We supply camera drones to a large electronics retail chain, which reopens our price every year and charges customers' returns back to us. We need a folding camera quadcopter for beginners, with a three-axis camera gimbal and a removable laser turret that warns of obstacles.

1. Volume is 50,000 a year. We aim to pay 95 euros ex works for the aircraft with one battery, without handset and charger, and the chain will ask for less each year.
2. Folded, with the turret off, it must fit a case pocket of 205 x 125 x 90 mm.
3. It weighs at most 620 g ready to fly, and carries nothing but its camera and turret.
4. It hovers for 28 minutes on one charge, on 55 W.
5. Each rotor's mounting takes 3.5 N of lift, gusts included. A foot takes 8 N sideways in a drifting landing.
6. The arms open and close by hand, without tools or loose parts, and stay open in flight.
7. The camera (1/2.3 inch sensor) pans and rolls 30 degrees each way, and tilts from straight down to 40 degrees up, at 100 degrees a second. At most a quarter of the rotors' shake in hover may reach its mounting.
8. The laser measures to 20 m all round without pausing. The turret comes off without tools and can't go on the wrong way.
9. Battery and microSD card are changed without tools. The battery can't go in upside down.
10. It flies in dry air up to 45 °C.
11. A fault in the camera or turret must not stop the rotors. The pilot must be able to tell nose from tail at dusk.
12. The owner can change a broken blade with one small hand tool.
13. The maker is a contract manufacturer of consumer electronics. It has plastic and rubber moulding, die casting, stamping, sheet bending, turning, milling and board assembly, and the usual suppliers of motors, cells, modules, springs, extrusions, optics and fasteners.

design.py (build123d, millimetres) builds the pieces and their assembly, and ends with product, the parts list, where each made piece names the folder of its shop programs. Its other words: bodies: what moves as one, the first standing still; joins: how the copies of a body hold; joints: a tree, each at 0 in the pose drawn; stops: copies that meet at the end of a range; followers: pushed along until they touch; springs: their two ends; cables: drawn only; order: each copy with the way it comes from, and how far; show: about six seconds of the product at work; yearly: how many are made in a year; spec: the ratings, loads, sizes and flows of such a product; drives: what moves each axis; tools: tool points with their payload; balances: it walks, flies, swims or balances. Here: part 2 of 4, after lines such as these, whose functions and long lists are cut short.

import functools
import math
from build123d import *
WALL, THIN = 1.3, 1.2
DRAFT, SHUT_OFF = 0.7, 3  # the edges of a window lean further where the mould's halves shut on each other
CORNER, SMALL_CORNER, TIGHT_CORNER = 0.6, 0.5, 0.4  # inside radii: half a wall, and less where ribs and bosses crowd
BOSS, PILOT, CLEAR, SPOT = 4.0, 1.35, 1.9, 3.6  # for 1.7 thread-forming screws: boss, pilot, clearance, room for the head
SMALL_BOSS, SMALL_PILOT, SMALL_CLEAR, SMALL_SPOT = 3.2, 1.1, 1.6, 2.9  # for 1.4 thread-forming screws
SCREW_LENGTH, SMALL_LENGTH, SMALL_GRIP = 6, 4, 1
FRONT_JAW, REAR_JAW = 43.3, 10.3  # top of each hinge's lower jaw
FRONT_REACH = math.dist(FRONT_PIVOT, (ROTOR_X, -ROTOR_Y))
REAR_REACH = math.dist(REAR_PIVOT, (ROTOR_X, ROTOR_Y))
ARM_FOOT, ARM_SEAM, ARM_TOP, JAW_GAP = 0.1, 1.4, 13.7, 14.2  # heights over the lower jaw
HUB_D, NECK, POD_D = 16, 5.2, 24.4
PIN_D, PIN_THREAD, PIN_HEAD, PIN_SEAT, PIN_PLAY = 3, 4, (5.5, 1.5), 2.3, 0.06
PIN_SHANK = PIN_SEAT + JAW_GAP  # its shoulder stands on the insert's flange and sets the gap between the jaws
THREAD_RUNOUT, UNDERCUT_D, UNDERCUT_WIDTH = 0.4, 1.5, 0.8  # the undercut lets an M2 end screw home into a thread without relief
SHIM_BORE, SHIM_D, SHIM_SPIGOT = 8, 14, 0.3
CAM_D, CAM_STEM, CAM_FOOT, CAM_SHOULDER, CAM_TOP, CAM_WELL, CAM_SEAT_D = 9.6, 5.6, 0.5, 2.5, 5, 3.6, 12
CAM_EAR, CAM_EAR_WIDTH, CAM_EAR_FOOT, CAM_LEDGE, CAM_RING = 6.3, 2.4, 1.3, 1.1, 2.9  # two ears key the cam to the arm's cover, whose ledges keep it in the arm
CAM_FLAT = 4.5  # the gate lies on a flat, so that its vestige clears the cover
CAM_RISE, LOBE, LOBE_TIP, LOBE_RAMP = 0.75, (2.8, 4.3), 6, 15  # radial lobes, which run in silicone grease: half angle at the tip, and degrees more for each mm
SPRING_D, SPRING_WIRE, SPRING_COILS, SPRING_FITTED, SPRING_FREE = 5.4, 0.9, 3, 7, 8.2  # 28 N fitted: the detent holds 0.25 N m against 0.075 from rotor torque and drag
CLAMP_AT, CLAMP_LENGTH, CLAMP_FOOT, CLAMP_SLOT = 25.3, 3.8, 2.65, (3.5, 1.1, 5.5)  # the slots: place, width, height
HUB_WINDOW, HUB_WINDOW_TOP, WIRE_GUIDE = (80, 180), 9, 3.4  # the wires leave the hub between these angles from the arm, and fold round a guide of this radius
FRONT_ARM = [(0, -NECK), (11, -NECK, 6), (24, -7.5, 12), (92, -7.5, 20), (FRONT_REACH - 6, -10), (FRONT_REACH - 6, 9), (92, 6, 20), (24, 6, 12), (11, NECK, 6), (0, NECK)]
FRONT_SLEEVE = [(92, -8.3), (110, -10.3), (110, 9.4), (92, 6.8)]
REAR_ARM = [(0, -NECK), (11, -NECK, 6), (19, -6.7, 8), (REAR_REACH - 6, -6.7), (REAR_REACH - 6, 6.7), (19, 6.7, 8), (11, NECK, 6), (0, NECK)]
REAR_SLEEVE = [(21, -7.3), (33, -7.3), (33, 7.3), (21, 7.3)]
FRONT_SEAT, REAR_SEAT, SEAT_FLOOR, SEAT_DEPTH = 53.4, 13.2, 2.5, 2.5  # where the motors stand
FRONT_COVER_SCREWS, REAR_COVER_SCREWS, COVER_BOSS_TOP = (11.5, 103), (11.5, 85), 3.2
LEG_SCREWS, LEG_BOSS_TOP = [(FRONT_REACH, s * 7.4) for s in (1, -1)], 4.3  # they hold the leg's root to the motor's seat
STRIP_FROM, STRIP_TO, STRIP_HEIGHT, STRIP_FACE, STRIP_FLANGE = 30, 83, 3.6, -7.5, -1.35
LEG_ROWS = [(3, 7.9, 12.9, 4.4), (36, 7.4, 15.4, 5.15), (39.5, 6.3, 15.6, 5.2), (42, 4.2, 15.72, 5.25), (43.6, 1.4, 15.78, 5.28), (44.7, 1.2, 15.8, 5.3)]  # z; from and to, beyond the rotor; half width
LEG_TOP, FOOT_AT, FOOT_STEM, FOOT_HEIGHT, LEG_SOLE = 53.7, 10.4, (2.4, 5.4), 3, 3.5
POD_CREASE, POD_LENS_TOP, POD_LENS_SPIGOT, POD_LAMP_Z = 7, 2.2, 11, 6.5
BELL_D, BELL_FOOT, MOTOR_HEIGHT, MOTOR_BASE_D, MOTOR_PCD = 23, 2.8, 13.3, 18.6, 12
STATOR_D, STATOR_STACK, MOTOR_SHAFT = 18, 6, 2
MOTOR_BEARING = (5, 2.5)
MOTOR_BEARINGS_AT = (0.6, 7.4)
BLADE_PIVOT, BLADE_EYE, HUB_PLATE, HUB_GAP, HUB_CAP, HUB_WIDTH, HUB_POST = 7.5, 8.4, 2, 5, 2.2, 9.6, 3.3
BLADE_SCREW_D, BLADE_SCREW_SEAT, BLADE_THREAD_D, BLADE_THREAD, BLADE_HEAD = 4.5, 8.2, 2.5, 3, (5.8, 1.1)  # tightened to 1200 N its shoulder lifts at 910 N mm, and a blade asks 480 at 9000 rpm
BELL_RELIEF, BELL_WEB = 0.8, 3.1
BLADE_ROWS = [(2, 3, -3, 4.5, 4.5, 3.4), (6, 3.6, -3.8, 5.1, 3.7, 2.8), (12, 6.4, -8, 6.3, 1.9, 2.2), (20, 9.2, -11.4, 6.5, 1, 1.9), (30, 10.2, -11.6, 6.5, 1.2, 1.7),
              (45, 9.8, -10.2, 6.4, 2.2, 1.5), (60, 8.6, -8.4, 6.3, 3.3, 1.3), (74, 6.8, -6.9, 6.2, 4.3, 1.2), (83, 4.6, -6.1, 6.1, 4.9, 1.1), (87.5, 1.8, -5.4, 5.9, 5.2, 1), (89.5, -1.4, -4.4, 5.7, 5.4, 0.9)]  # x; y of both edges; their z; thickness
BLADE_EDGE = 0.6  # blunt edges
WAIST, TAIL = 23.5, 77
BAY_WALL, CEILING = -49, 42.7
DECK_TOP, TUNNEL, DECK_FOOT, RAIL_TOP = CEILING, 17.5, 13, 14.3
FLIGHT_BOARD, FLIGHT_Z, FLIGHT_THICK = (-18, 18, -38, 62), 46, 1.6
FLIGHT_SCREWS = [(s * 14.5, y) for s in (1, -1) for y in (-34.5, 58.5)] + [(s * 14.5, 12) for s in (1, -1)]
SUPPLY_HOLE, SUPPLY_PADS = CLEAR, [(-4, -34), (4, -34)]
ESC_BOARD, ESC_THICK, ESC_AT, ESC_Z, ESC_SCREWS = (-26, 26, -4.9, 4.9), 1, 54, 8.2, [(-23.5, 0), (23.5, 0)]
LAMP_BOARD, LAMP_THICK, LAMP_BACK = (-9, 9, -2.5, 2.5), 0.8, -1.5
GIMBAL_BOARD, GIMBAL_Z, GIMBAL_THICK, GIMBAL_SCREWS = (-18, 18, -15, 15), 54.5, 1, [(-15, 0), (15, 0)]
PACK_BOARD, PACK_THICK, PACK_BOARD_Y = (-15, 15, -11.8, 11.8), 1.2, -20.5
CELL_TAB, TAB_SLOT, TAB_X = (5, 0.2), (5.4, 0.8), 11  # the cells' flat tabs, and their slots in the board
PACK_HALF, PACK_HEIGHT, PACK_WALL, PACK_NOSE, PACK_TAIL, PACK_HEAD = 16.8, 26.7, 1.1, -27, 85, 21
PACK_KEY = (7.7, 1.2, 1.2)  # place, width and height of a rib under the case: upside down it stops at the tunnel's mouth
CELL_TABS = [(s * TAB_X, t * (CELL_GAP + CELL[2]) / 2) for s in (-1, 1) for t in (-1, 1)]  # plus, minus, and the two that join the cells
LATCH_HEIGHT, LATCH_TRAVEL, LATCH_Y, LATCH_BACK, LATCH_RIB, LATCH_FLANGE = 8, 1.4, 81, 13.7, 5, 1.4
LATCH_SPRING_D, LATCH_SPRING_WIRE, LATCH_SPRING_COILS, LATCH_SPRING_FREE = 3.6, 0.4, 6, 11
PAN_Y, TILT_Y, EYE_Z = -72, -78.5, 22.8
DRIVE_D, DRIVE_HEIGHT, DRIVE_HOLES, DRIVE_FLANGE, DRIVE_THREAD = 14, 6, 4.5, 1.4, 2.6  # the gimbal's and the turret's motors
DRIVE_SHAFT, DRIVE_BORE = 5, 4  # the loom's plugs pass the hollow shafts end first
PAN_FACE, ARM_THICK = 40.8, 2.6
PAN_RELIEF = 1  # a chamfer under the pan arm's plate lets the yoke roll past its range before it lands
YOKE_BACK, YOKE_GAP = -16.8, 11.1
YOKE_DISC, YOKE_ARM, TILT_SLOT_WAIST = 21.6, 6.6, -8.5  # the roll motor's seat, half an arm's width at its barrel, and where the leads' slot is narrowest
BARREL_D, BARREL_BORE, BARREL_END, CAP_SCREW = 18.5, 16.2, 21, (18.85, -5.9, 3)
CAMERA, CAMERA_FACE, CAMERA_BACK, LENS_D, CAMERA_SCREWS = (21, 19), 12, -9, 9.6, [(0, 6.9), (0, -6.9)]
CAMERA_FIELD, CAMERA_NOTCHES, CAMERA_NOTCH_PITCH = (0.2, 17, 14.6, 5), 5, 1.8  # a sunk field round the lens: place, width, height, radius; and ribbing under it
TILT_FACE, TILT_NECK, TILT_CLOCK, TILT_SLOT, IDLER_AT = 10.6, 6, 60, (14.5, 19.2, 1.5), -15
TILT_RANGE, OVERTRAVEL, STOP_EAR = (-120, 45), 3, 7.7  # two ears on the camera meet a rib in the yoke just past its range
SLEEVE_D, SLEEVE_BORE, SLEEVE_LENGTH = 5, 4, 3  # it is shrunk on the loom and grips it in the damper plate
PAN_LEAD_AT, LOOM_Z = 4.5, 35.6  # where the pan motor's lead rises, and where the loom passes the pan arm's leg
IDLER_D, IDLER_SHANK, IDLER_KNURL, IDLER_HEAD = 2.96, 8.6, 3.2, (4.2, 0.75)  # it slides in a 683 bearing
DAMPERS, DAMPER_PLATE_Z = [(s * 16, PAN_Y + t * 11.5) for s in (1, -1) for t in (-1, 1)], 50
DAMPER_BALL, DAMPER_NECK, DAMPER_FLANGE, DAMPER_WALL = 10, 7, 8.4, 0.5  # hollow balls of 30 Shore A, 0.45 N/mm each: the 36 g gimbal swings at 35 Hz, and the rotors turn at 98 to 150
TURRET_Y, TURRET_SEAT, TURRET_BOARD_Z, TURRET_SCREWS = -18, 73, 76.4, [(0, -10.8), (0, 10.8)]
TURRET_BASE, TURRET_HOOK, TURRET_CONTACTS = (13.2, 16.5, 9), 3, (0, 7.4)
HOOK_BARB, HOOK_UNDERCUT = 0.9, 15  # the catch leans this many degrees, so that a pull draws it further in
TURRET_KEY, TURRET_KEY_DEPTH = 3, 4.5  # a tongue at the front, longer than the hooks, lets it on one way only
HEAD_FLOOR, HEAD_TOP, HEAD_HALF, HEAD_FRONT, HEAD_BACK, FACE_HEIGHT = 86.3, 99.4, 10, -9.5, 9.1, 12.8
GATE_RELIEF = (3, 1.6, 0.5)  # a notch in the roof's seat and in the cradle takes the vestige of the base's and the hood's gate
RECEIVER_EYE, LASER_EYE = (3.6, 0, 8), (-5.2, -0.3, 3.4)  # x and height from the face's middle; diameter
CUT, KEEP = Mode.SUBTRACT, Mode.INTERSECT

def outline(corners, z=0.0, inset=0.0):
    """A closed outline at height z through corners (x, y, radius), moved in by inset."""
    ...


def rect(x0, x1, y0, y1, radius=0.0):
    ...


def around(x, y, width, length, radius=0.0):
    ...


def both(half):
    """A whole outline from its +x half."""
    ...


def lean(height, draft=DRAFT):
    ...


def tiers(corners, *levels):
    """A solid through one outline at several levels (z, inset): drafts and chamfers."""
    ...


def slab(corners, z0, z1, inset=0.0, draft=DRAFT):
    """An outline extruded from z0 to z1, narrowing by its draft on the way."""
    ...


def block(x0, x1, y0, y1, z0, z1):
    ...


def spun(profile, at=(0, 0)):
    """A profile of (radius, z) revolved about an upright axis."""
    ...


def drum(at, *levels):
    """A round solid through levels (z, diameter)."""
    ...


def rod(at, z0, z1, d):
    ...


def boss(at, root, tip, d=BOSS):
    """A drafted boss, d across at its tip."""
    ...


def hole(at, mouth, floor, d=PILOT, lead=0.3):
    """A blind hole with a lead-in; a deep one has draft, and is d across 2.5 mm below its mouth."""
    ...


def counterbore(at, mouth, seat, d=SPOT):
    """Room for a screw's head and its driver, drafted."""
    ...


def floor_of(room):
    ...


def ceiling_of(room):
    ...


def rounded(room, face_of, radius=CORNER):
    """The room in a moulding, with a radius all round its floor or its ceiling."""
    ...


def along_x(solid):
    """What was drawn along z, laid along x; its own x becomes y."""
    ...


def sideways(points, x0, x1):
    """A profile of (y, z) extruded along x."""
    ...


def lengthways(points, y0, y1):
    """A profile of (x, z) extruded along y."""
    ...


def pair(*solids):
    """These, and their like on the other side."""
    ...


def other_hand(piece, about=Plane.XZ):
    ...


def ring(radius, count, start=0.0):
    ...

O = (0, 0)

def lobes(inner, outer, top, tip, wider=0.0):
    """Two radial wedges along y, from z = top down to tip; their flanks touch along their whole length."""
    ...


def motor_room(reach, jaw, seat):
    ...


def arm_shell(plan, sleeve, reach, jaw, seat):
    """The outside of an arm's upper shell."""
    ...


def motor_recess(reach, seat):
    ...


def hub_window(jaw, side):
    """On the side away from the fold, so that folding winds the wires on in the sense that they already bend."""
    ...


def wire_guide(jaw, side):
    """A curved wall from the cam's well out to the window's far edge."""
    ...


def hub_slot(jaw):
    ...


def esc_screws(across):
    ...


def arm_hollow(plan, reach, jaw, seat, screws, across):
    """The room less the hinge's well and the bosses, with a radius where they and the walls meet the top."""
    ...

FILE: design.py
def arm_insides(reach, jaw, seat, screws, side, across):
    """Adds what all four shells have: ribs, the hinge's bore, the screws' holes, the motor's seat and the ways for the wires."""
    top, motor, under_esc = jaw + ARM_TOP - 0.6, (reach, 0), jaw + ESC_Z + ESC_THICK
    backing = ((3, 14, 2.6, HUB_WINDOW_TOP), (6, 9, 3.6, CAM_WELL))  # ribs behind the wall that meets the stop; the wires pass under one and beside the other
    add([slab(rect(start, end, *sorted((side * inner, side * 4.7))), top, jaw + foot) for start, end, inner, foot in backing])
    add(hub_window(jaw, side), mode=CUT)
    add([wire_guide(jaw, side), rod(O, top, jaw + ARM_TOP + SHIM_SPIGOT, SHIM_BORE - 0.1)])
    well = drum(O, (jaw + CAM_WELL - 0.1, CAM_STEM + 0.6), (jaw + CAM_WELL + 0.2, CAM_STEM + PIN_PLAY), (jaw + CAM_TOP + CAM_RISE + 0.3, CAM_STEM + PIN_PLAY), (jaw + CAM_TOP + SPRING_FITTED, CAM_STEM - 0.06))
    add([well, hole(O, jaw + CAM_TOP + SPRING_FITTED, jaw + JAW_GAP, PIN_D + PIN_PLAY, 0.2)], mode=CUT)  # the arm bears on the pin at its top, and through the cam's stem at its foot
    add([hole((x, 0), jaw + COVER_BOSS_TOP, top - 0.7) for x in screws] + [hole(at, under_esc, top - 0.3, SMALL_PILOT) for at in esc_screws(across)], mode=CUT)
    add(motor_recess(reach, seat), mode=CUT)
    under = seat - SEAT_FLOOR - 0.1
    holes = [rod((reach + x, y), under, seat + 1, 2.2) for x, y in ring(MOTOR_PCD / 2, 4, 45)]
    add([*holes, rod(motor, under, seat + 1, 6), slab(around(reach - 7.2, 0, 3.2, 4.4, 1), under, seat + 0.1, draft=0)], mode=CUT)


def leg_plan(start, end, half, inner=0.9):
    return [(FRONT_REACH + start, -half, inner), (FRONT_REACH + end, -half, 1.8), (FRONT_REACH + end, half, 1.8), (FRONT_REACH + start, half, inner)]


def leg_notch():
    return slab(rect(FRONT_REACH + 8.5, FRONT_REACH + 17, -5.7, 5.7), FRONT_JAW, FRONT_SEAT - SEAT_FLOOR, draft=SHUT_OFF)


def strip_window():
    seam = FRONT_JAW + ARM_SEAM
    foot = 0.1 + lean(STRIP_HEIGHT + 0.5, SHUT_OFF)
    window = [(STRIP_FROM - foot, seam - 1), (STRIP_FROM - 0.1, seam + STRIP_HEIGHT - 0.5), (STRIP_FROM + 0.5, seam + STRIP_HEIGHT + 0.1),
              (STRIP_TO - 0.5, seam + STRIP_HEIGHT + 0.1), (STRIP_TO + 0.1, seam + STRIP_HEIGHT - 0.5), (STRIP_TO + foot, seam - 1)]
    return lengthways(window, STRIP_FACE - 2, STRIP_FACE + 2) & slab(rect(0, FRONT_REACH, STRIP_FACE - 1, 0), seam - 2, seam + STRIP_HEIGHT + 1, draft=SHUT_OFF)


FRONT_MIDDLE = -0.75  # the front arm's channel lies this far ahead of its axis


@functools.cache
def make_front_arm_left():
    under = FRONT_SEAT - SEAT_FLOOR
    with BuildPart() as arm:
        add(arm_shell(FRONT_ARM, FRONT_SLEEVE, FRONT_REACH, FRONT_JAW, FRONT_SEAT))
        add(arm_hollow(FRONT_ARM, FRONT_REACH, FRONT_JAW, FRONT_SEAT, FRONT_COVER_SCREWS, FRONT_MIDDLE), mode=CUT)
        add([leg_notch(), strip_window()], mode=CUT)
        add(tiers(leg_plan(9.8, 15.7, 5.2), (under, 0), (LEG_TOP - 0.8, 0.05), (LEG_TOP, 0.8)))  # the leg's crown
        arm_insides(FRONT_REACH, FRONT_JAW, FRONT_SEAT, FRONT_COVER_SCREWS, -1, FRONT_MIDDLE)
        add([boss(at, under + 0.1, FRONT_JAW + LEG_BOSS_TOP) for at in LEG_SCREWS])
        add([hole(at, FRONT_JAW + LEG_BOSS_TOP, FRONT_SEAT + 0.1) for at in LEG_SCREWS], mode=CUT)
    return arm.part


def make_front_arm_right():
    return other_hand(make_front_arm_left())


@functools.cache
def make_rear_arm_left():
    with BuildPart() as arm:
        add(arm_shell(REAR_ARM, REAR_SLEEVE, REAR_REACH, REAR_JAW, REAR_SEAT))
        add(arm_hollow(REAR_ARM, REAR_REACH, REAR_JAW, REAR_SEAT, REAR_COVER_SCREWS, 0), mode=CUT)
        add(boss((REAR_REACH, 0), REAR_JAW + ARM_SEAM, REAR_SEAT - SEAT_FLOOR, POD_D - 2 * THIN - 0.4))  # a spigot that locates the cover's bowl
        add([slab(around(REAR_REACH - 14.5, s * 5.2, 7, 1.8, 0.6), REAR_JAW + ARM_TOP - 0.6, REAR_JAW + ARM_SEAM) - motor_room(REAR_REACH, REAR_JAW, REAR_SEAT) for s in (1, -1)])  # they stiffen the pod's neck
        arm_insides(REAR_REACH, REAR_JAW, REAR_SEAT, REAR_COVER_SCREWS, 1, 0)
        add(hub_slot(REAR_JAW), mode=CUT)
    return arm.part


def make_rear_arm_right():
    return other_hand(make_rear_arm_left())


def cover_counterbores(jaw, screws):
    return [counterbore((x, 0), jaw - 1, jaw + COVER_BOSS_TOP - WALL) for x in screws]


def cam_pockets(jaw):
    """For the cam's ears; their floors are the ledges that keep it in."""
    return [slab(around(0, 0, 2 * (CAM_EAR + more), CAM_EAR_WIDTH + 0.2), jaw + foot, jaw + CAM_RING + 0.5, draft=0) for foot, more in ((CAM_LEDGE, 0.2), (ARM_SEAM, 1))]


def cover_plate(plan, sleeve, reach, jaw, screws, across):
    """Adds what all four covers have: the plate, its screw bosses, the pockets for the cam's ears, and lips that locate it in the shell and carry the cam's torque."""
    foot, seam = jaw + ARM_FOOT, jaw + ARM_SEAM
    levels = (foot, 0.4), (foot + 0.4, 0.02), (seam, 0)
    add([tiers(plan, *levels), tiers(sleeve, *levels), *(drum(at, *((z, d - 2 * inset) for z, inset in levels)) for at, d in ((O, HUB_D), ((reach, 0), POD_D)))])
    add([boss((x, 0), seam - 0.1, jaw + COVER_BOSS_TOP, 5.7) for x in screws])
    add([slab(around(x, across, 1.1, 10.8, 0.3), seam - 0.1, seam + 1.2) for x in (26, screws[1] + (-16 if across else -6))])
    add([boss(O, seam - 0.1, jaw + CAM_RING, HUB_D - 2 * THIN - 0.2), *(slab(rect(4.5, 22, *sorted((s * 2.2, s * (NECK - THIN - 0.1)))), seam - 0.1, jaw + CAM_RING) for s in (1, -1))])
    add(cover_counterbores(jaw, screws), mode=CUT)
    add(cam_pockets(jaw), mode=CUT)
    add([rod(O, jaw - 1, seam + 2, CAM_D + 0.5), *(rod((x, 0), jaw, jaw + 5, CLEAR) for x in screws)], mode=CUT)


def leg(wall=0.0):
    """The leg, or with a wall the room in it for the antenna."""
    rows = [(FOOT_HEIGHT + LEG_SOLE, 7.9, 13.1, 4.45), *LEG_ROWS[1:-1], (LEG_ROWS[-1][0] + 0.1, *LEG_ROWS[-1][1:])] if wall else LEG_ROWS
    inside = [0, 0, 0.1, 0.6, 1.2, 1.2] if wall else [0] * len(rows)
    return Solid.make_loft([outline(leg_plan(start + more, end, half), z, wall) for (z, start, end, half), more in zip(rows, inside)], ruled=True)


def leg_counterbores():
    return [counterbore(at, FRONT_JAW - 1, FRONT_JAW + LEG_BOSS_TOP - WALL) for at in LEG_SCREWS]


@functools.cache
def make_front_cover_left():
    seam, top, motor, inside = FRONT_JAW + ARM_SEAM, FRONT_SEAT - SEAT_FLOOR - 0.05, (FRONT_REACH, 0), POD_D - 2 * THIN - 0.3
    collar = boss(motor, seam - 0.1, top, inside).cut(boss(motor, top + 0.1, seam - 0.2, inside - 2 * THIN - 0.3), slab(around(*motor, 30, 8.6), top + 0.1, seam - 0.2))
    with BuildPart() as cover:
        cover_plate(FRONT_ARM, FRONT_SLEEVE, FRONT_REACH, FRONT_JAW, FRONT_COVER_SCREWS, FRONT_MIDDLE)
        add(leg())
        add(leg(THIN), mode=CUT)
        add(slab(leg_plan(9.6, 15.8, 5.3, 0), seam, top) - slab(leg_plan(4, 15.8, 5.3), top + 0.1, seam - 0.1, THIN - 0.1))  # it closes the pod's notch
        add([*collar.solids(), *(boss(at, seam - 0.1, FRONT_JAW + LEG_BOSS_TOP, 5.7) for at in LEG_SCREWS)])  # two curved walls carry the leg's moment to its screws and the motor's seat
        add(leg_counterbores() + [rod(at, FRONT_JAW, top, CLEAR) for at in LEG_SCREWS], mode=CUT)
        add(slab(around(FRONT_REACH + FOOT_AT, 0, *FOOT_STEM, 0.6), FOOT_HEIGHT - 1, FOOT_HEIGHT + 4, draft=0), mode=CUT)
        add(slab(rect(50.5, 62.5, LAMP_BACK, LAMP_BACK + 1.2), seam - 0.1, seam + 3, draft=0))  # the lamp board's back rest
    return cover.part


def make_front_cover_right():
    return other_hand(make_front_cover_left())


def pod_cup(wall=0.0):
    """The rear pod's bowl and the keel that runs into it, or the room in them."""
    seam, motor, foot = REAR_JAW + ARM_SEAM + 0.1 * bool(wall), (REAR_REACH, 0), POD_LENS_TOP + wall
    bowl = drum(motor, (foot, 16.4 - wall), (POD_CREASE + wall * 0.4, POD_D - 0.14 - 2 * wall), (seam, POD_D - 2 * wall))
    keel = Solid.make_loft([outline(rect(REAR_REACH - start, REAR_REACH - 2, -half, half, 1.5), z, wall) for z, start, half in
                            ((4.6 + wall, 10, 4.4), (REAR_JAW + ARM_FOOT + wall * 0.6, 20, 6.2), (seam, 20.1, 6.3))], ruled=True)
    return bowl.fuse(keel)


def make_rear_cover():
    with BuildPart() as cover:
        cover_plate(REAR_ARM, REAR_SLEEVE, REAR_REACH - 0.5, REAR_JAW, REAR_COVER_SCREWS, 0)
        add(pod_cup())
        add(pod_cup(THIN).cut(*(slab(around(REAR_REACH, s * 10, 3, 6), 0, POD_LAMP_Z) for s in (1, -1))), mode=CUT)  # with ledges for the lamp board
        add(hole((REAR_REACH, 0), POD_LENS_TOP, POD_LENS_TOP + 2, POD_LENS_SPIGOT + 0.1), mode=CUT)
    return cover.part


def make_lamp_strip():  # its face is at z = 0 and looks up
    half = (STRIP_TO - STRIP_FROM) / 2
    with BuildPart() as strip:
        add(slab([(-half, 0), (half, 0), (half, STRIP_HEIGHT, 1), (-half, STRIP_HEIGHT, 1)], STRIP_FLANGE, -0.05, draft=0))
        add(block(-half - 1.5, half + 1.5, 0, STRIP_HEIGHT + 1, STRIP_FLANGE - 1.1, STRIP_FLANGE))
    return strip.part


def make_pod_lens():  # the rear pod stands on it
    with BuildPart() as lens:
        add(drum(O, (0, 10.5), (0.5, 13), (POD_LENS_TOP - 0.9, 15.56), (POD_LENS_TOP, 15.6), (POD_LENS_TOP, POD_LENS_SPIGOT), (POD_LENS_TOP + 1.3, POD_LENS_SPIGOT), (POD_LENS_TOP + 1.6, POD_LENS_SPIGOT - 0.4)))
        add(boss(O, POD_LENS_TOP + 2, 1.4, POD_LENS_SPIGOT - 2.6), mode=CUT)
    return lens.part


def make_leg_foot():  # its barb snaps out in the hollow leg
    barb = FOOT_HEIGHT + LEG_SOLE + 0.05
    with BuildPart() as foot:
        add(tiers(around(0, 0, 3.8, 6.6, 1.2), (0, 0.6), (0.6, 0.1), (FOOT_HEIGHT, 0)))
        add(slab(around(0, 0, *FOOT_STEM, 0.65), FOOT_HEIGHT, barb, draft=0))
        add(tiers(around(0, 0, FOOT_STEM[0], FOOT_STEM[1] + 0.9, 0.85), (barb, 0), (barb + 0.3, 0), (barb + 1.5, 0.6)))
    return foot.part


def make_hinge_cam():  # z = 0 is the lower jaw's face
    half = CAM_EAR_WIDTH / 2
    with BuildPart() as cam:
        add(drum(O, (CAM_FOOT, CAM_D - 0.06), (CAM_SHOULDER, CAM_D), (CAM_SHOULDER, CAM_STEM), (CAM_TOP - 0.2, CAM_STEM), (CAM_TOP, CAM_STEM - 0.4)))
        add(slab(rect(-CAM_D, CAM_D, CAM_FLAT - lean(CAM_SHOULDER), CAM_D), 0, CAM_TOP), mode=CUT)
        add(block(-CAM_EAR, CAM_EAR, -half, half, CAM_EAR_FOOT, CAM_SHOULDER))
        add(lobes(*LOBE, CAM_FOOT, -CAM_RISE))
        add(hole(O, CAM_FOOT, CAM_TOP + 1, PIN_D + PIN_PLAY), mode=CUT)
    return cam.part


def make_cable_clamp():  # it is squeezed into the channel, and its slots grip the wires
    place, width, height = CLAMP_SLOT
    with BuildPart() as clamp:
        add(slab(around(0, 0, CLAMP_LENGTH, 11.25, 0.8), 0, ARM_TOP - THIN - CLAMP_FOOT))
        fillet(ceiling_of(clamp).edges(), CORNER)
        add([slab(around(0, s * place, CLAMP_LENGTH + 1, width + 0.1), -0.1, height) for s in (1, -1)], mode=CUT)
    return clamp.part


def coil(outer, wire, length):
    """A plain tube: a ring, a washer, or the room that a coil spring takes"""
    with BuildPart() as spring:
        with BuildSketch():
            Circle(outer / 2)
            Circle(outer / 2 - wire, mode=CUT)
        extrude(amount=length)
    return spring.part


def make_hinge_spring():
    return coil(SPRING_D, SPRING_WIRE, SPRING_FITTED)


def shoulder_profile(d, head, shank, thread, undercut=False, tip_d=2.0):
    """(z, diameter) of a shoulder screw with a threaded end: the head stands on z = 0."""
    neck = [(-shank, UNDERCUT_D), (-shank - UNDERCUT_WIDTH, UNDERCUT_D), (-shank - UNDERCUT_WIDTH, tip_d)] if undercut else [(-shank, tip_d)]
    return [(head[1], head[0] - 0.6), (head[1] - 0.3, head[0]), (0, head[0]), (0, d), (-shank + 0.05, d), (-shank, d - 0.1), *neck, (-shank - thread + 0.2, tip_d), (-shank - thread, tip_d - 0.3)]


KEY_SIZE, KEY_DEPTH = 1.5, 0.9  # hexagon socket of both shoulder screws


def shoulder_screw(d, head, shank, thread, undercut=False, tip_d=2.0):
    with BuildPart() as screw:
        add(drum(O, *shoulder_profile(d, head, shank, thread, undercut, tip_d)))
        with BuildSketch(Plane.XY.offset(head[1])):
            RegularPolygon(KEY_SIZE / 2, 6, major_radius=False)
        extrude(amount=-KEY_DEPTH, mode=CUT)
    return screw.part


def make_hinge_pin():
    return shoulder_screw(PIN_D, PIN_HEAD, PIN_SHANK, PIN_THREAD, undercut=True)


# ---------------------------------------------------------------- propellers: z = 0 is the bell's top

def make_blade_screw():
    return shoulder_screw(BLADE_SCREW_D, BLADE_HEAD, BLADE_SCREW_SEAT, BLADE_THREAD, tip_d=BLADE_THREAD_D)


HUB_PLAN = around(0, 0, 2 * BLADE_PIVOT + 8.4, HUB_WIDTH, 4)
BLADE_PIVOTS, HUB_POSTS = [(BLADE_PIVOT, 0), (-BLADE_PIVOT, 0)], [(0, HUB_POST), (0, -HUB_POST)]


def make_hub_plate():
    with BuildPart() as plate:
        add(tiers(HUB_PLAN, (0, 0), (HUB_PLATE - 0.4, 0.03), (HUB_PLATE, 0.4)))
        add(drum(O, (0, 14), (HUB_PLATE - 0.6, 13.9), (HUB_PLATE, 11.6)))
        add([drum(at, (HUB_PLATE - 0.1, 2.9), (HUB_PLATE + HUB_GAP, 2.7), (HUB_PLATE + HUB_GAP, 1.4), (HUB_PLATE + HUB_GAP + 0.9, 1.3)) for at in HUB_POSTS])
        add([hole(O, 0, 3, 4.1), *(hole(at, HUB_PLATE, -1, BLADE_SCREW_D + 0.15, 0.2) for at in BLADE_PIVOTS)], mode=CUT)
    return plate.part


def make_hub_cap():
    foot = HUB_PLATE + HUB_GAP
    with BuildPart() as cap:
        add(tiers(HUB_PLAN, (foot, 0), (foot + HUB_CAP - 0.7, 0.03), (foot + HUB_CAP, 0.7)))
        add([hole(at, foot, foot + 1.2, 1.5, 0.1) for at in HUB_POSTS], mode=CUT)
        add([counterbore(at, foot + 3, BLADE_SCREW_SEAT, BLADE_HEAD[0] + 0.3) for at in BLADE_PIVOTS], mode=CUT)
        add([rod(at, foot - 1, foot + 2, BLADE_SCREW_D + 0.15) for at in BLADE_PIVOTS], mode=CUT)
    return cap.part


def camber(row):
    """Points (x, y, z, half thickness) of a blade's section, from the leading to the trailing edge."""
    x, lead, trail, high, low, thick = row
    arch = 0.045 * (lead - trail) * min((x - BLADE_ROWS[0][0]) / 15, 1)
    return [(x, lead + (trail - lead) * t, high + (low - high) * t + arch * 4 * t * (1 - t), (BLADE_EDGE + (thick - BLADE_EDGE) * full) / 2)
            for t, full in ((0, 0), (0.12, 0.65), (0.35, 1), (0.65, 0.85), (0.88, 0.42), (1, 0))]


@functools.cache
def make_blade_ccw():
    sections, middle = [], HUB_PLATE + HUB_GAP / 2
    for row in BLADE_ROWS:
        back, face = ([Vector(x, y, z + side * half) for x, y, z, half in camber(row)] for side in (1, -1))
        sections.append(Wire([Edge.make_spline(back), Edge.make_line(back[-1], face[-1]), Edge.make_spline(face[::-1]), Edge.make_line(face[0], back[0])]))
    with BuildPart() as blade:
        add(Solid.make_loft(sections))
        add(drum(O, (HUB_PLATE + 0.1, BLADE_EYE - 0.6), (HUB_PLATE + 0.4, BLADE_EYE - 0.06), (middle, BLADE_EYE), (HUB_PLATE + HUB_GAP - 0.4, BLADE_EYE - 0.06), (HUB_PLATE + HUB_GAP - 0.1, BLADE_EYE - 0.6)))
        add(hole(O, HUB_PLATE + HUB_GAP - 0.1, 0, BLADE_SCREW_D + 0.08), mode=CUT)
    return blade.part


def make_blade_cw():
    return other_hand(make_blade_ccw())


# ---------------------------------------------------------------- gimbal

def make_damper():  # z = 0 is the ceiling's underside
    neck, flange, ball, span = DAMPER_NECK / 2, DAMPER_FLANGE / 2, DAMPER_BALL / 2, DAMPER_PLATE_Z - CEILING
    bore, middle, lip = neck - DAMPER_WALL, (span + WALL) / 2, 0.6
    with BuildPart() as damper:
        with BuildSketch(Plane.XZ):
            with BuildLine():
                Polyline((neck, WALL + lip), (flange, WALL + lip), (flange, WALL), (neck, WALL), (neck, 0), (flange, 0), (neck + 0.1, -0.9), (bore, -0.9), (bore, WALL + lip + 0.35))
                ThreePointArc((bore, WALL + lip + 0.35), (ball - DAMPER_WALL, middle), (bore, span - lip - 0.35))
                Polyline((bore, span - lip - 0.35), (bore, span + WALL + 0.9), (neck + 0.1, span + WALL + 0.9), (flange, span + WALL), (neck, span + WALL), (neck, span), (flange, span), (flange, span - lip), (neck, span - lip))
                ThreePointArc((neck, span - lip), (ball, middle), (neck, WALL + lip))
            make_face()
        revolve(axis=Axis.Z)
    return damper.part


def damper_well(wall=0.0):
    return drum(O, (PAN_FACE + DRIVE_HEIGHT + wall, 15.6 - 2 * wall), (DAMPER_PLATE_Z + 0.1 + 1.3 * bool(wall), 16.6 - 2 * wall))


def make_damper_plate():  # about the pan axis
    floor, top = PAN_FACE + DRIVE_HEIGHT, DAMPER_PLATE_Z + WALL
    ears = [(x, y - PAN_Y) for x, y in DAMPERS]
    with BuildPart() as plate:
        add(slab(both([(7, -11.5, 3), (13, -16.7, 3), (21.2, -16.7, 5.2), (21.2, -9.5, 3), (18, -5.5, 2), (18, 5.5, 2), (21.2, 9.5, 3), (21.2, 16.7, 5.2), (13, 16.7, 3), (7, 11.5, 3)]), DAMPER_PLATE_Z, top))
        add([damper_well(), *(boss(at, top - 0.1, GIMBAL_Z, SMALL_BOSS) for at in GIMBAL_SCREWS)])
        add(damper_well(DRIVE_FLANGE), mode=CUT)
        add([hole(at, GIMBAL_Z, DAMPER_PLATE_Z + 0.9, SMALL_PILOT) for at in GIMBAL_SCREWS], mode=CUT)
        add(slab(around(0, PAN_LEAD_AT, DRIVE_BORE, 2.2, 0.6), top, floor - 0.1), mode=CUT)
        add([rod(O, floor - 1, top, SLEEVE_D + 0.1), *(rod(at, floor - 1, top, 1.8) for at in ring(DRIVE_HOLES, 2)), *(rod(at, floor, top + 1, DAMPER_NECK) for at in ears)], mode=CUT)
    return plate.part


PAN_LEG = TILT_Y - YOKE_BACK + DRIVE_HEIGHT - PAN_Y  # from the pan axis back to the roll motor's seat


def along_y(solid, z):
    """What was drawn along z, laid along y at that height."""
    return solid.moved(Location(Plane((0, 0, z), x_dir=(1, 0, 0), z_dir=(0, 1, 0))))


def drive_screw_holes(face, way, clock=0.0, depth=ARM_THICK):
    """Two counterbored holes for a small motor that stands on z = face; the heads lie on the side of way."""
    seat = face + way * DRIVE_FLANGE
    return [drum(at, (face - way * 0.1, 1.8), (seat, 1.8), (seat, 3.5), (face + way * (depth + 0.1), 3.6)) for at in ring(DRIVE_HOLES, 2, clock)]


def pan_leg_holes():
    """For the roll motor's screws, and for the loom on its way out and in again."""
    loom = [along_y(boss(O, PAN_LEG + ARM_THICK + 0.1, inner, DRIVE_BORE), z) for inner, z in ((PAN_LEG - 2.2, LOOM_Z), (PAN_LEG - 0.1, EYE_Z))]
    return [*(along_y(h, EYE_Z) for h in drive_screw_holes(PAN_LEG, 1)), *loom]


def pan_slot():
    """The loom lies in it; it is open below, so that the loom is laid after the motor is on."""
    return slab(rect(-DRIVE_BORE / 2, DRIVE_BORE / 2, -DRIVE_BORE / 2, PAN_LEG - 3.5, 1.6), PAN_FACE - ARM_THICK - 0.1, PAN_FACE + 0.1)


def make_pan_arm():  # about the pan axis
    under, back = PAN_FACE - ARM_THICK, PAN_LEG + ARM_THICK
    with BuildPart() as arm:
        with BuildSketch(Plane.XZ.offset(-back)):
            with BuildLine():
                Polyline((-7.6, EYE_Z), (-7.85, PAN_FACE), (7.85, PAN_FACE), (7.6, EYE_Z))
                RadiusArc((7.6, EYE_Z), (-7.6, EYE_Z), 7.602)
            make_face()
        extrude(amount=ARM_THICK + 2)
        add(sideways([(PAN_LEG + 0.11, EYE_Z - 8), (PAN_LEG - 0.12, under - 2), (PAN_LEG - 2, under + 0.1), (0, under + 0.1), (0, EYE_Z - 8)], -9, 9), mode=CUT)
        edge = lean(ARM_THICK - PAN_RELIEF)
        add(tiers([(-7.85, -7.85, 7.8), (7.85, -7.85, 7.8), (7.85, back), (-7.85, back)], (PAN_FACE, 0), (under + PAN_RELIEF, edge), (under, edge + PAN_RELIEF)))
        add(drive_screw_holes(PAN_FACE, -1) + pan_leg_holes(), mode=CUT)
        add(pan_slot(), mode=CUT)
    return arm.part


# The yoke, its caps and the camera are drawn about the camera's centre, with z along the line of sight and y up.
TILT_SEAT = TILT_FACE + DRIVE_HEIGHT


def barrel():
    return along_x(drum(O, (YOKE_GAP - 0.5, BARREL_D + 0.6), (YOKE_GAP + 1.2, BARREL_D + 0.6), (YOKE_GAP + 1.5, BARREL_D), (BARREL_END - 0.5, BARREL_D), (BARREL_END, BARREL_D - 1)))


def yoke_gap():
    return slab(rect(-YOKE_GAP - 0.15, YOKE_GAP + 0.15, -14, 14), 12, YOKE_BACK + ARM_THICK)


def tilt_stop():
    """A rib in the idler's trough: one of the camera's ears lands on its front, the other on its underside."""
    down, up = (math.radians(end + way * OVERTRAVEL) for end, way in zip(TILT_RANGE, (-1, 1)))
    return slab(rect(-TILT_SEAT - 1, -YOKE_GAP - 1, -STOP_EAR * math.cos(down), 9), -STOP_EAR * math.sin(up), -9, draft=-DRAFT)


def yoke_troughs():
    """For the tilt motor and the idler, and the slot that lets the camera's leads in from the front."""
    motor, idler = pair(along_x(rod(O, 10, TILT_SEAT + 1, BARREL_BORE)) & slab(rect(0, TILT_SEAT + 0.145, -12, 12), 12, -12, draft=0.55))
    start, end, half = TILT_SLOT
    return [motor, idler - tilt_stop(), slab(rect(start, end, -half, half), TILT_SLOT_WAIST, 9, draft=-DRAFT)]


def yoke_pockets():
    """Cored from behind; a slot, a groove and the left pocket lead the loom from the roll motor's shaft to the tilt motor's."""
    start, end, half = TILT_SLOT
    way = [slab(rect(-DRIVE_BORE / 2, reach, -DRIVE_BORE / 2, DRIVE_BORE / 2, 1.6), YOKE_BACK - 0.1, YOKE_BACK + depth) for reach, depth in ((10.6, ARM_THICK + 0.1), (15, 1.8))]
    return [*pair(slab(rect(12.3, 19.7, -4.6, 4.6, 1), YOKE_BACK - 0.1, -9.6)), slab(rect(start, end, -half, half), TILT_SLOT_WAIST, -9.7, draft=-DRAFT), *way]

def yoke_side_holes():
    tilt = [along_x(h) for h in drive_screw_holes(TILT_SEAT, 1, 90 - TILT_CLOCK, BARREL_END - TILT_SEAT)]
    idler = [along_x(drum(O, (-BARREL_END - 0.1, IDLER_HEAD[0] + 0.2), (IDLER_HEAD[1] - BARREL_END, IDLER_HEAD[0] + 0.15), (IDLER_HEAD[1] - BARREL_END, IDLER_D - 0.03), (0.1 - TILT_SEAT, IDLER_D - 0.03))), *(along_x(boss(at, -BARREL_END - 0.1, -TILT_SEAT - 1.4, 3)) for at in ring(DRIVE_HOLES + 0.3, 2, 105 - TILT_CLOCK))]
    return tilt, idler


def yoke_arm(start, end):
    return slab(rect(start - 1, end + 1, -YOKE_ARM, YOKE_ARM), -4, YOKE_BACK, draft=SHUT_OFF) & block(start - 1, end, -9, 9, -20, 0)


def make_yoke():
    arm = yoke_arm(YOKE_GAP, BARREL_END)
    end = along_x(rod(O, TILT_SEAT - 0.3, BARREL_END, BARREL_BORE - 0.2)) - slab(rect(10, 30, -12, -3.6), 12, CAP_SCREW[2])
    with BuildPart() as yoke:
        add(pair((barrel() & block(0, 30, -12, 12, -12, 0)).fuse(arm, end)))
        add(yoke_gap(), mode=CUT)
        add(yoke_troughs(), mode=CUT)
        add([block(-12, 12, -5.9, 5.9, YOKE_BACK, YOKE_BACK + ARM_THICK), drum(O, (YOKE_BACK, YOKE_DISC - 1), (YOKE_BACK + 0.5, YOKE_DISC), (YOKE_BACK + ARM_THICK, YOKE_DISC))])
        add(yoke_pockets() + drive_screw_holes(YOKE_BACK, 1, 90), mode=CUT)
        add([h for side in yoke_side_holes() for h in side] + pair(hole(CAP_SCREW[:2], CAP_SCREW[2], -0.5, SMALL_PILOT, 0.2)), mode=CUT)
    return yoke.part


def idler_profile():
    """(z, diameter) of the idler's pin: its head stands on z = 0."""
    return [(IDLER_HEAD[1], IDLER_HEAD[0] - 0.4), (IDLER_HEAD[1] - 0.2, IDLER_HEAD[0]), (0, IDLER_HEAD[0]), (0, IDLER_D), (0.4 - IDLER_SHANK, IDLER_D), (-IDLER_SHANK, IDLER_D - 0.6)]


def make_idler_pin():  # pressed in on a knurl under its head, which is drawn smooth
    with BuildPart() as pin:
        add(drum(O, *idler_profile()))
    return pin.part


def cap_room():
    """The barrel's bore, less the lug for the cap's screw."""
    return along_x(rod(O, 10, 22, BARREL_BORE)) - slab(rect(TILT_SEAT + 0.1, 30, -12, -3.7), CAP_SCREW[2], 12, draft=-DRAFT).moved(Location((0.08, -0.08, 0)))


def cap_counterbore():
    return counterbore(CAP_SCREW[:2], 12, CAP_SCREW[2] + SMALL_GRIP, SMALL_SPOT)


@functools.cache
def make_barrel_cap_left():
    with BuildPart() as cap:
        add(barrel())
        add(cap_room(), mode=CUT)
        add(slab(rect(YOKE_GAP, BARREL_END - 0.01, -12, 12), 0, 12), mode=KEEP)
        add([cap_counterbore(), rod(CAP_SCREW[:2], 0, 8, SMALL_CLEAR)], mode=CUT)
    return cap.part


def make_barrel_cap_right():
    return other_hand(make_barrel_cap_left(), Plane.YZ)


CAMERA_PLAN = around(0, 0, *CAMERA, 5)


def camera_half(end, wall=0.0):
    """The front (end > 0) or the rear of the camera's case, or the room in it."""
    way = math.copysign(1, end)
    draw_in = 1.3 if end > 0 else 2.2
    return tiers(CAMERA_PLAN, (-way * 0.1 * bool(wall), wall), (end - way * (3.5 + wall * 0.3), wall + 0.2), (end - way * (0.6 + wall), wall + draw_in * 0.7), (end - way * wall, wall + draw_in))


def camera_seats():
    """For the idler bearing (683), and for the tilt rotor's square, which is bonded in."""
    square = TILT_NECK / 2 + 0.1
    return [along_x(drum(O, (IDLER_AT - 2, 5.4), (IDLER_AT, 5.4), (IDLER_AT, 7), (IDLER_AT + 3, 7), (IDLER_AT + 3, 5.4), (-8, 5.4))), block(8.5, 12, -square, square, -square, square)]


def camera_sides(way):
    """Adds half of the idler's boss, and cuts half of its seat and of the tilt rotor's square."""
    add(along_x(rod(O, IDLER_AT - 1.2, -CAMERA[0] / 2 + 0.9, 9.6)) & slab(rect(IDLER_AT - 1.2, 0, -6, 6), 0, way * 6))
    add(camera_seats(), mode=CUT)


def make_camera_front():
    with BuildPart() as front:
        add(camera_half(CAMERA_FACE))
        add(camera_half(CAMERA_FACE, THIN).cut(boss(O, CAMERA_FACE, 6, LENS_D + 2.4), *(slab(around(x, y * 1.1, SMALL_BOSS + 0.3, 4.6, 1.5), CAMERA_FACE, 0) for x, y in CAMERA_SCREWS)), mode=CUT)
        add([sideways([(s * y, z) for y, z in ((4, 0), (STOP_EAR, 0), (STOP_EAR - 0.2, 1.6), (4, 2.5))], IDLER_AT - 1, -YOKE_GAP - 0.8) for s in (1, -1)])
        camera_sides(1)
        add([hole(at, 0, 8, SMALL_PILOT) for at in CAMERA_SCREWS], mode=CUT)
        add(drum(O, (5.9, LENS_D + 0.7), (6.3, LENS_D + 0.2), (CAMERA_FACE - 0.5, LENS_D + 0.1), (CAMERA_FACE + 0.1, LENS_D + 1.7)), mode=CUT)
        add(slab(around(0, CAMERA_FIELD[0], *CAMERA_FIELD[1:]), CAMERA_FACE + 0.1, CAMERA_FACE - 0.2, draft=10), mode=CUT)
        add([slab(around((k - (CAMERA_NOTCHES - 1) / 2) * CAMERA_NOTCH_PITCH, -CAMERA[1] / 2, 0.8, 3), CAMERA_FACE + 0.1, CAMERA_FACE - 1.4) for k in range(CAMERA_NOTCHES)], mode=CUT)
    return front.part


def camera_counterbores():
    return [counterbore(at, CAMERA_BACK - 1, -SMALL_GRIP, SMALL_SPOT) for at in CAMERA_SCREWS]


def make_camera_back():
    lug = slab(both([(2.6, 4.5, 2.2), (2.6, 8.45, 1.2), (4.2, 8.45), (4.2, 10)]), CAMERA_BACK, 0)  # round each screw; it flares into the wall
    with BuildPart() as back:
        add(camera_half(CAMERA_BACK))
        add(rounded(camera_half(CAMERA_BACK, THIN).cut(lug, lug.mirror(Plane.XZ)), floor_of, SMALL_CORNER), mode=CUT)
        camera_sides(-1)
        add(camera_counterbores(), mode=CUT)
        add([rod(at, -3, 1, SMALL_CLEAR) for at in CAMERA_SCREWS], mode=CUT)
    return back.part


# ---------------------------------------------------------------- turret: about its axis, at its true height

TURRET_PLAN = around(0, 0, 2 * TURRET_BASE[0], 2 * TURRET_BASE[1], TURRET_BASE[2])
TURRET_ROTOR_TOP = TURRET_BOARD_Z + 1 + DRIVE_HEIGHT


def turret_room(wall):
    skirt = tiers(TURRET_PLAN, (TURRET_SEAT - 0.1, wall), (74.8, wall + 0.04), (81.7 - wall, 2.4 + wall * 0.7))
    return skirt.fuse(drum(O, (78, DRIVE_D + 0.8 + 2 * (THIN - wall)), (85, DRIVE_D + 0.6 + 2 * (THIN - wall))))


def turret_hook():
    edge, tip = TURRET_BASE[0], TURRET_SEAT - WALL - 0.05
    root = tip - lean(HOOK_BARB, HOOK_UNDERCUT)
    return lengthways([(edge - THIN, TURRET_SEAT + 0.1), (edge - THIN + 0.1, tip - 2.3), (edge - 0.2, tip - 2.3), (edge + HOOK_BARB, tip - 0.4), (edge + HOOK_BARB, tip), (edge, root), (edge, TURRET_SEAT + 0.1)], -TURRET_HOOK, TURRET_HOOK)


def turret_key(grow=0.0):
    return rect(-TURRET_KEY - grow, TURRET_KEY + grow, -TURRET_BASE[1] - grow + 0.05, -TURRET_BASE[1] + THIN + grow, 0.3)


def turret_slits():
    """They free the hooks."""
    return pair(*(slab(around(12.2, s * (TURRET_HOOK + 0.65), 5.6, 1.35), 69, 80.4) for s in (1, -1)))


def turret_skirt():
    return tiers(TURRET_PLAN, (TURRET_SEAT, 0), (75.1, 0.12), (81.1, 2.4), (81.7, 3.1))


def make_turret_base():
    grips = [lengthways([(x - 0.5, z - 1.6), (x + 0.5, z - 1.6), (x + 0.47, z + 0.2), (x - 0.8, z + 0.5)], -2.6, 2.6) for x, z in ((12.55, 76.3), (11.95, 77.8), (11.35, 79.3))]
    room = turret_room(THIN).cut(*(slab(around(x, y * 1.15, SMALL_BOSS + 0.2, 6.6, 1.5), 82, TURRET_BOARD_Z + 1) for x, y in TURRET_SCREWS)).solid()
    shoulder = ceiling_of(room)
    with BuildPart() as base:
        add(turret_skirt())
        add(drum(O, (81.5, 18.6), (82.9, 18.3), (83.1, 17.1), (84.5, 16.8)))
        add(pair(*grips))
        add(room.fillet(CORNER, shoulder.outer_wire().edges()), mode=CUT)
        add([hole(at, TURRET_BOARD_Z + 1, 80.8, SMALL_PILOT) for at in TURRET_SCREWS], mode=CUT)
        add([*pair(turret_hook()), tiers(turret_key(), (TURRET_SEAT + 0.1, 0), (TURRET_SEAT - TURRET_KEY_DEPTH + 0.6, 0.06), (TURRET_SEAT - TURRET_KEY_DEPTH, 0.28))])
        add(turret_slits(), mode=CUT)
    return base.part


HEAD_PLAN = [(-HEAD_HALF, HEAD_FRONT), (HEAD_HALF, HEAD_FRONT), (HEAD_HALF, HEAD_BACK, 3), (-HEAD_HALF, HEAD_BACK, 3)]
CRADLE_TOP = 93.6


def cradle_room():
    return slab([(c[0], c[1] - 6 * (c[1] < 0), *c[2:]) for c in HEAD_PLAN], CRADLE_TOP + 1, HEAD_FLOOR, -0.25).fuse(slab(around(0, HEAD_BACK, *GATE_RELIEF), CRADLE_TOP + 1, HEAD_FLOOR))


def cradle_counterbores():
    return drive_screw_holes(TURRET_ROTOR_TOP, 1, 0, HEAD_FLOOR - TURRET_ROTOR_TOP)


def cradle_body():
    plan, knee = [(-12, HEAD_FRONT + 1, 1), (12, HEAD_FRONT + 1, 1), (12, HEAD_BACK + 2.2, 4.6), (-12, HEAD_BACK + 2.2, 4.6)], HEAD_FLOOR + 1.8
    return tiers(plan, (HEAD_FLOOR - 1.4, 2.4), (HEAD_FLOOR - 0.5, 1), (knee, lean(CRADLE_TOP - knee, SHUT_OFF)), (CRADLE_TOP, 0))


def make_turret_cradle():
    with BuildPart() as cradle:
        add(cradle_body())
        add(pair(tiers(rect(11, 15.2, -3.5, 3.5, 1.4), (87.6, 0.6), (88.2, 0.08), (CRADLE_TOP, 0))))  # the ears
        add(drum(O, (TURRET_ROTOR_TOP, DRIVE_D - 0.3), (HEAD_FLOOR - 0.5, DRIVE_D - 0.1)))
        add(cradle_room(), mode=CUT)
        add([rod(O, 80, 90, 2.4), *cradle_counterbores()], mode=CUT)
        add(pair(slab(rect(11.7, 14, -2.2, 2.2, 0.5), 87.5, CRADLE_TOP - THIN)), mode=CUT)
    return cradle.part


def hood_body(wall=0.0):
    plan = [(c[0], c[1] - 6 * (c[1] < 0), *c[2:]) for c in HEAD_PLAN]
    foot, eaves = HEAD_FLOOR - 0.1 * bool(wall), HEAD_TOP - 2.6
    rim, draw_in = (wall - 0.25, lean(eaves - foot, SHUT_OFF)) if wall else (0, 0.15)
    return tiers(plan, (foot, rim), (eaves, rim + draw_in), (HEAD_TOP - 0.9 - wall * 0.7, wall * 0.8 + 0.8), (HEAD_TOP - wall, wall * 0.3 + 2.4))


def make_turret_hood():
    with BuildPart() as hood:
        add(hood_body())
        add(hood_body(THIN), mode=CUT)
        add(sideways([(HEAD_FRONT, HEAD_FLOOR - 1), (HEAD_FRONT + 0.17, HEAD_TOP + 1), (-20, HEAD_TOP + 1), (-20, HEAD_FLOOR - 1)], -15, 15), mode=CUT)
    return hood.part


def make_turret_face():  # its back is at z = 0 and it looks up
    plan = around(0, 0, 2 * HEAD_HALF, FACE_HEIGHT, 3)
    with BuildPart() as face:
        add(tiers(plan, (0, 0), (1.8, 0.04), (2.3, 0.5)))
        add(slab(plan, 2.4, 1.7, 1.2, draft=10), mode=CUT)
        add([drum((x, y), (1.6, d + 2.2), (2.3, d + 1.6)) for x, y, d in (RECEIVER_EYE, LASER_EYE)])  # bezels
        add([drum((x, y), (-0.1, d + 0.1), (1.5, d + 0.1), (2.4, d + 0.6)) for x, y, d in (RECEIVER_EYE, LASER_EYE)], mode=CUT)
    return face.part


# ---------------------------------------------------------------- battery: z = 0 is its middle

def pack_plan(head_radius):
    return both([(PACK_HALF, PACK_NOSE, 2), (PACK_HALF, TAIL + 0.2, SMALL_CORNER), (PACK_HEAD, TAIL + 0.2, head_radius), (PACK_HEAD, PACK_TAIL, head_radius)])


def pack_room(wall):
    return slab(pack_plan(1.9), 0.1, -PACK_HEIGHT / 2 + wall, wall)


def pack_windows():
    low = -LATCH_HEIGHT / 2 - 0.15
    socket = slab(rect(-9.35, 9.35, PACK_NOSE - 1, PACK_NOSE + 2), 0.2, -3.7, draft=SHUT_OFF)
    return [socket, *pair(*(slab(plan, 0.2, low, draft=SHUT_OFF) for plan in (rect(15, 18, 71.45, 75.95), rect(18.5, 23, LATCH_Y - 2.55, LATCH_Y + 2.55))))]


@functools.cache
def make_battery_lid():  # welded to the lower half rim to rim by ultrasound; drawn as welded, without the bead that melts
    floor = -PACK_HEIGHT / 2
    spring_seats = pair(slab(rect(LATCH_RIB - 1.3, LATCH_RIB + 0.15, LATCH_Y - 3, PACK_TAIL - 0.6), floor + 0.5, 0))
    board_slot = pair(*(slab(rect(TAB_X + CELL_TAB[0] / 2 + 0.9, PACK_HALF - 0.5, y, y + 1.2), floor + 0.5, -5) for y in (PACK_BOARD_Y + 0.1, PACK_BOARD_Y - PACK_THICK - 1.3)))
    cell_stop = slab(rect(-PACK_HALF + 0.5, PACK_HALF - 0.5, 70, 71.2), floor + 0.5, -5)
    posts = [boss((x, 74.5), floor + 0.5, 0, 3.4) for x in (-6, 6)]
    with BuildPart() as half:
        add(tiers(pack_plan(1.4), (0, 0), (floor + 0.6, lean(floor)), (floor, lean(floor) + 0.6)))
        add(rounded(pack_room(PACK_WALL).cut(*spring_seats, *board_slot, cell_stop, *posts), floor_of, SMALL_CORNER), mode=CUT)
        add(drum((6, 74.5), (0, 1.6), (1.2, 1.6), (1.5, 1.2)))  # a peg and its hole locate the halves
        add([hole((-6, 74.5), 0, -8, 1.7), *pack_windows()], mode=CUT)
    return half.part


def make_battery_half():  # the lid's shape, with the key
    place, width, height = PACK_KEY
    floor = -PACK_HEIGHT / 2
    with BuildPart() as half:
        add(make_battery_lid())
        add(slab(rect(place - width / 2, place + width / 2, PACK_NOSE + 1.5, TAIL, 0.5), floor + 0.1, floor - height))
    return half.part


def make_battery_latch():
    out, half = PACK_HALF - PACK_WALL - 0.05, LATCH_HEIGHT / 2
    plan = [(LATCH_BACK, 71.8), (out + 0.7, 71.8), (TUNNEL + 0.9, 74.6), (TUNNEL + 0.9, 75.2), (out, 75.2), (out, LATCH_Y - 2.1), (PACK_HEAD + 1.7, LATCH_Y - 2.1, 0.6), (PACK_HEAD + 1.7, LATCH_Y + 2.1, 0.6), (LATCH_BACK, LATCH_Y + 2.1)]
    with BuildPart() as latch:
        add(tiers(plan, (-half, lean(half)), (0, 0), (half, lean(half))))
        stop = PACK_HEAD - PACK_WALL - 0.1
        add([slab(rect(stop - 1.3, stop, LATCH_Y - 2, LATCH_Y + 2), s * (half - 0.1), s * (half + LATCH_FLANGE)) for s in (1, -1)])  # they stop on the case either side of the spring, so that it can't cock the hook
        add(along_x(drum((LATCH_Y, 0), (LATCH_RIB + LATCH_TRAVEL, 1.9), (LATCH_RIB + LATCH_TRAVEL + 0.4, 2.5), (LATCH_BACK + 0.2, 2.5))))
        add([slab(rect(15, 18.3, LATCH_Y - 0.8, LATCH_Y + 0.8, 0.4), s * (half + 0.1), s * 0.7) for s in (1, -1)], mode=CUT)
    return latch.part


def make_latch_spring():
    return coil(LATCH_SPRING_D, LATCH_SPRING_WIRE, LATCH_BACK - LATCH_RIB)


# ---------------------------------------------------------------- circuit boards, bare

def bare_board(edges, thick, holes=(), d=CLEAR):
    with BuildPart() as board:
        with BuildSketch():
            with Locations(((edges[0] + edges[1]) / 2, (edges[2] + edges[3]) / 2)):
                RectangleRounded(edges[1] - edges[0], edges[3] - edges[2], 1)
            if holes:
                with Locations(*holes):
                    Circle(d / 2, mode=CUT)
        extrude(amount=thick)
    return board.part


def make_flight_board():
    return bare_board(FLIGHT_BOARD, FLIGHT_THICK, FLIGHT_SCREWS + SUPPLY_PADS)


def make_speed_controller():
    return bare_board(ESC_BOARD, ESC_THICK, ESC_SCREWS, SMALL_CLEAR)


def make_lamp_board():
    return bare_board(LAMP_BOARD, LAMP_THICK)


def make_gimbal_board():
    return bare_board(GIMBAL_BOARD, GIMBAL_THICK, GIMBAL_SCREWS, SMALL_CLEAR)


def make_battery_board():
    with BuildPart() as board:
        add(bare_board(PACK_BOARD, PACK_THICK))
        with BuildSketch():
            with Locations(*CELL_TABS):
                SlotOverall(*TAB_SLOT)
        extrude(amount=PACK_THICK, mode=CUT)
    return board.part


# ---------------------------------------------------------------- bought parts

def make_motor_base():  # z = 0 is the mounting face: four M2 holes on a 12 mm circle
    with BuildPart() as base:
        with BuildSketch():
            Circle(MOTOR_BASE_D / 2)
            with PolarLocations(8, 4):
                Circle(2.7, mode=CUT)
            with PolarLocations(MOTOR_PCD / 2, 4, 45):
                Circle(1, mode=CUT)
        extrude(amount=SEAT_DEPTH)
        top = MOTOR_BEARINGS_AT[1] + MOTOR_BEARING[1]
        add(rod(O, 0, top, 7))
        add([rod(O, -1, top, 4), rod(O, -1, MOTOR_BEARINGS_AT[0] + MOTOR_BEARING[1], MOTOR_BEARING[0]), rod(O, MOTOR_BEARINGS_AT[1], top, MOTOR_BEARING[0])], mode=CUT)
    return base.part


def make_motor_stator():  # twelve wound teeth
    with BuildPart() as stator:
        with BuildSketch(Plane.XY.offset(3.4)):
            Circle(STATOR_D / 2)
            Circle(STATOR_D / 2 - 0.8, mode=CUT)
            with PolarLocations(STATOR_D / 2, 12, 15):
                Rectangle(3, 1, mode=CUT)
            with PolarLocations(6.3, 12):
                Rectangle(4.2, 1.4)
            Circle(4.6)
            Circle(3.5, mode=CUT)
        extrude(amount=STATOR_STACK)
        with BuildSketch(Plane.XY.offset(3)):
            with PolarLocations(6.5, 12):
                Rectangle(2.8, 2.5)
        extrude(amount=STATOR_STACK + 0.8)
    return stator.part


def make_motor_bearing():
    return coil(MOTOR_BEARING[0], (MOTOR_BEARING[0] - MOTOR_SHAFT - 0.04) / 2, MOTOR_BEARING[1])


def make_motor_bell():  # with its fourteen magnets, shaft and circlip; two M2.5 holes for the blade screws
    under = MOTOR_HEIGHT - BELL_WEB
    with BuildPart() as bell:
        add(spun([(BELL_D / 2, BELL_FOOT), (BELL_D / 2, MOTOR_HEIGHT - 0.6), (BELL_D / 2 - 0.6, MOTOR_HEIGHT), (2, MOTOR_HEIGHT), (2, MOTOR_HEIGHT + 1.4), (1.7, MOTOR_HEIGHT + 1.7), (0, MOTOR_HEIGHT + 1.7),
                  (0, -0.6), (1, -0.6), (1, 0.1), (1.8, 0.1), (1.8, 0.5), (1, 0.5), (1, 10), (1.6, 10), (1.6, under), (10.6, under), (10.6, BELL_FOOT)]))
        with BuildSketch(Plane.XY.offset(3.2)):
            with PolarLocations(10, 14):
                Rectangle(1.5, 3.4)
        extrude(amount=6.4)
        with BuildSketch(Plane.XY.offset(under)):
            with Locations(*BLADE_PIVOTS):
                Circle(BLADE_THREAD_D / 2)
            with Locations(*(at for start in (55, 90, 125) for at in ring(8.5, 2, start))):
                Circle(1.7)
        extrude(amount=BELL_WEB, mode=CUT)
        add([rod(at, MOTOR_HEIGHT - BELL_RELIEF, MOTOR_HEIGHT, BLADE_THREAD_D + 0.2) for at in BLADE_PIVOTS], mode=CUT)
    return bell.part


def make_drive_stator():  # z = 0 is the mounting face: two M1.6 holes 9 mm apart; the Hall sensors are inside
    with BuildPart() as stator:
        add(drum(O, (0, DRIVE_D), (1.8, DRIVE_D), (1.8, 11), (4, 11)))
        add([rod(O, -1, 5, DRIVE_SHAFT + 0.1), *(rod(at, 0, DRIVE_THREAD, 1.6) for at in ring(DRIVE_HOLES, 2))], mode=CUT)
    return stator.part


def drive_bell():
    return spun([(DRIVE_D / 2, 2), (DRIVE_D / 2, DRIVE_HEIGHT), (DRIVE_BORE / 2, DRIVE_HEIGHT), (DRIVE_BORE / 2, 0.8), (DRIVE_SHAFT / 2, 0.8), (DRIVE_SHAFT / 2, 4.1), (5.7, 4.1), (5.7, 2)])


def make_drive_rotor():
    with BuildPart() as rotor:
        add(drive_bell())
        add([rod(at, 4, DRIVE_HEIGHT, 1.6) for at in ring(DRIVE_HOLES, 2)], mode=CUT)
    return rotor.part


def make_tilt_rotor():  # its square neck and collar are shut in between the camera's halves
    collar = DRIVE_HEIGHT + TILT_FACE - CAMERA[0] / 2 + THIN + 0.1
    with BuildPart() as rotor:
        add(drive_bell())
        add([slab(around(0, 0, TILT_NECK, TILT_NECK), DRIVE_HEIGHT, collar, draft=0), rod(O, collar, collar + 0.8, 8.6)])
        add(rod(O, 0, 10, DRIVE_BORE), mode=CUT)
    return rotor.part


def make_camera_module():  # sensor board with the gimbal's inertial sensor and the sockets for both leads, lens holder and lens barrel
    with BuildPart() as module:
        add([block(-6.5, 6.5, -4.3, 4.3, -1.5, -0.5), block(-4.3, 4.3, -4.3, 4.3, -0.5, 4), rod(O, 4, CAMERA_FACE - 0.6, LENS_D), block(-5.5, -2.5, -1.5, 1.5, -2.4, -1.5), block(4.3, 6.5, -4, 4, -0.5, 0.9)])
        add(drum(O, (CAMERA_FACE - 1.8, 7.6), (CAMERA_FACE - 0.9, 7.6), (CAMERA_FACE - 0.5, 8.8)), mode=CUT)
    return module.part


def lens(d, height):
    with BuildPart() as glass:
        with BuildSketch(Plane.XZ):
            with BuildLine():
                Polyline((0, height), (0, 0), (d / 2, 0), (d / 2, height / 2))
                TangentArc((0, height), (d / 2, height / 2), tangent=(1, 0))
            make_face()
        revolve(axis=Axis.Z)
    return glass.part
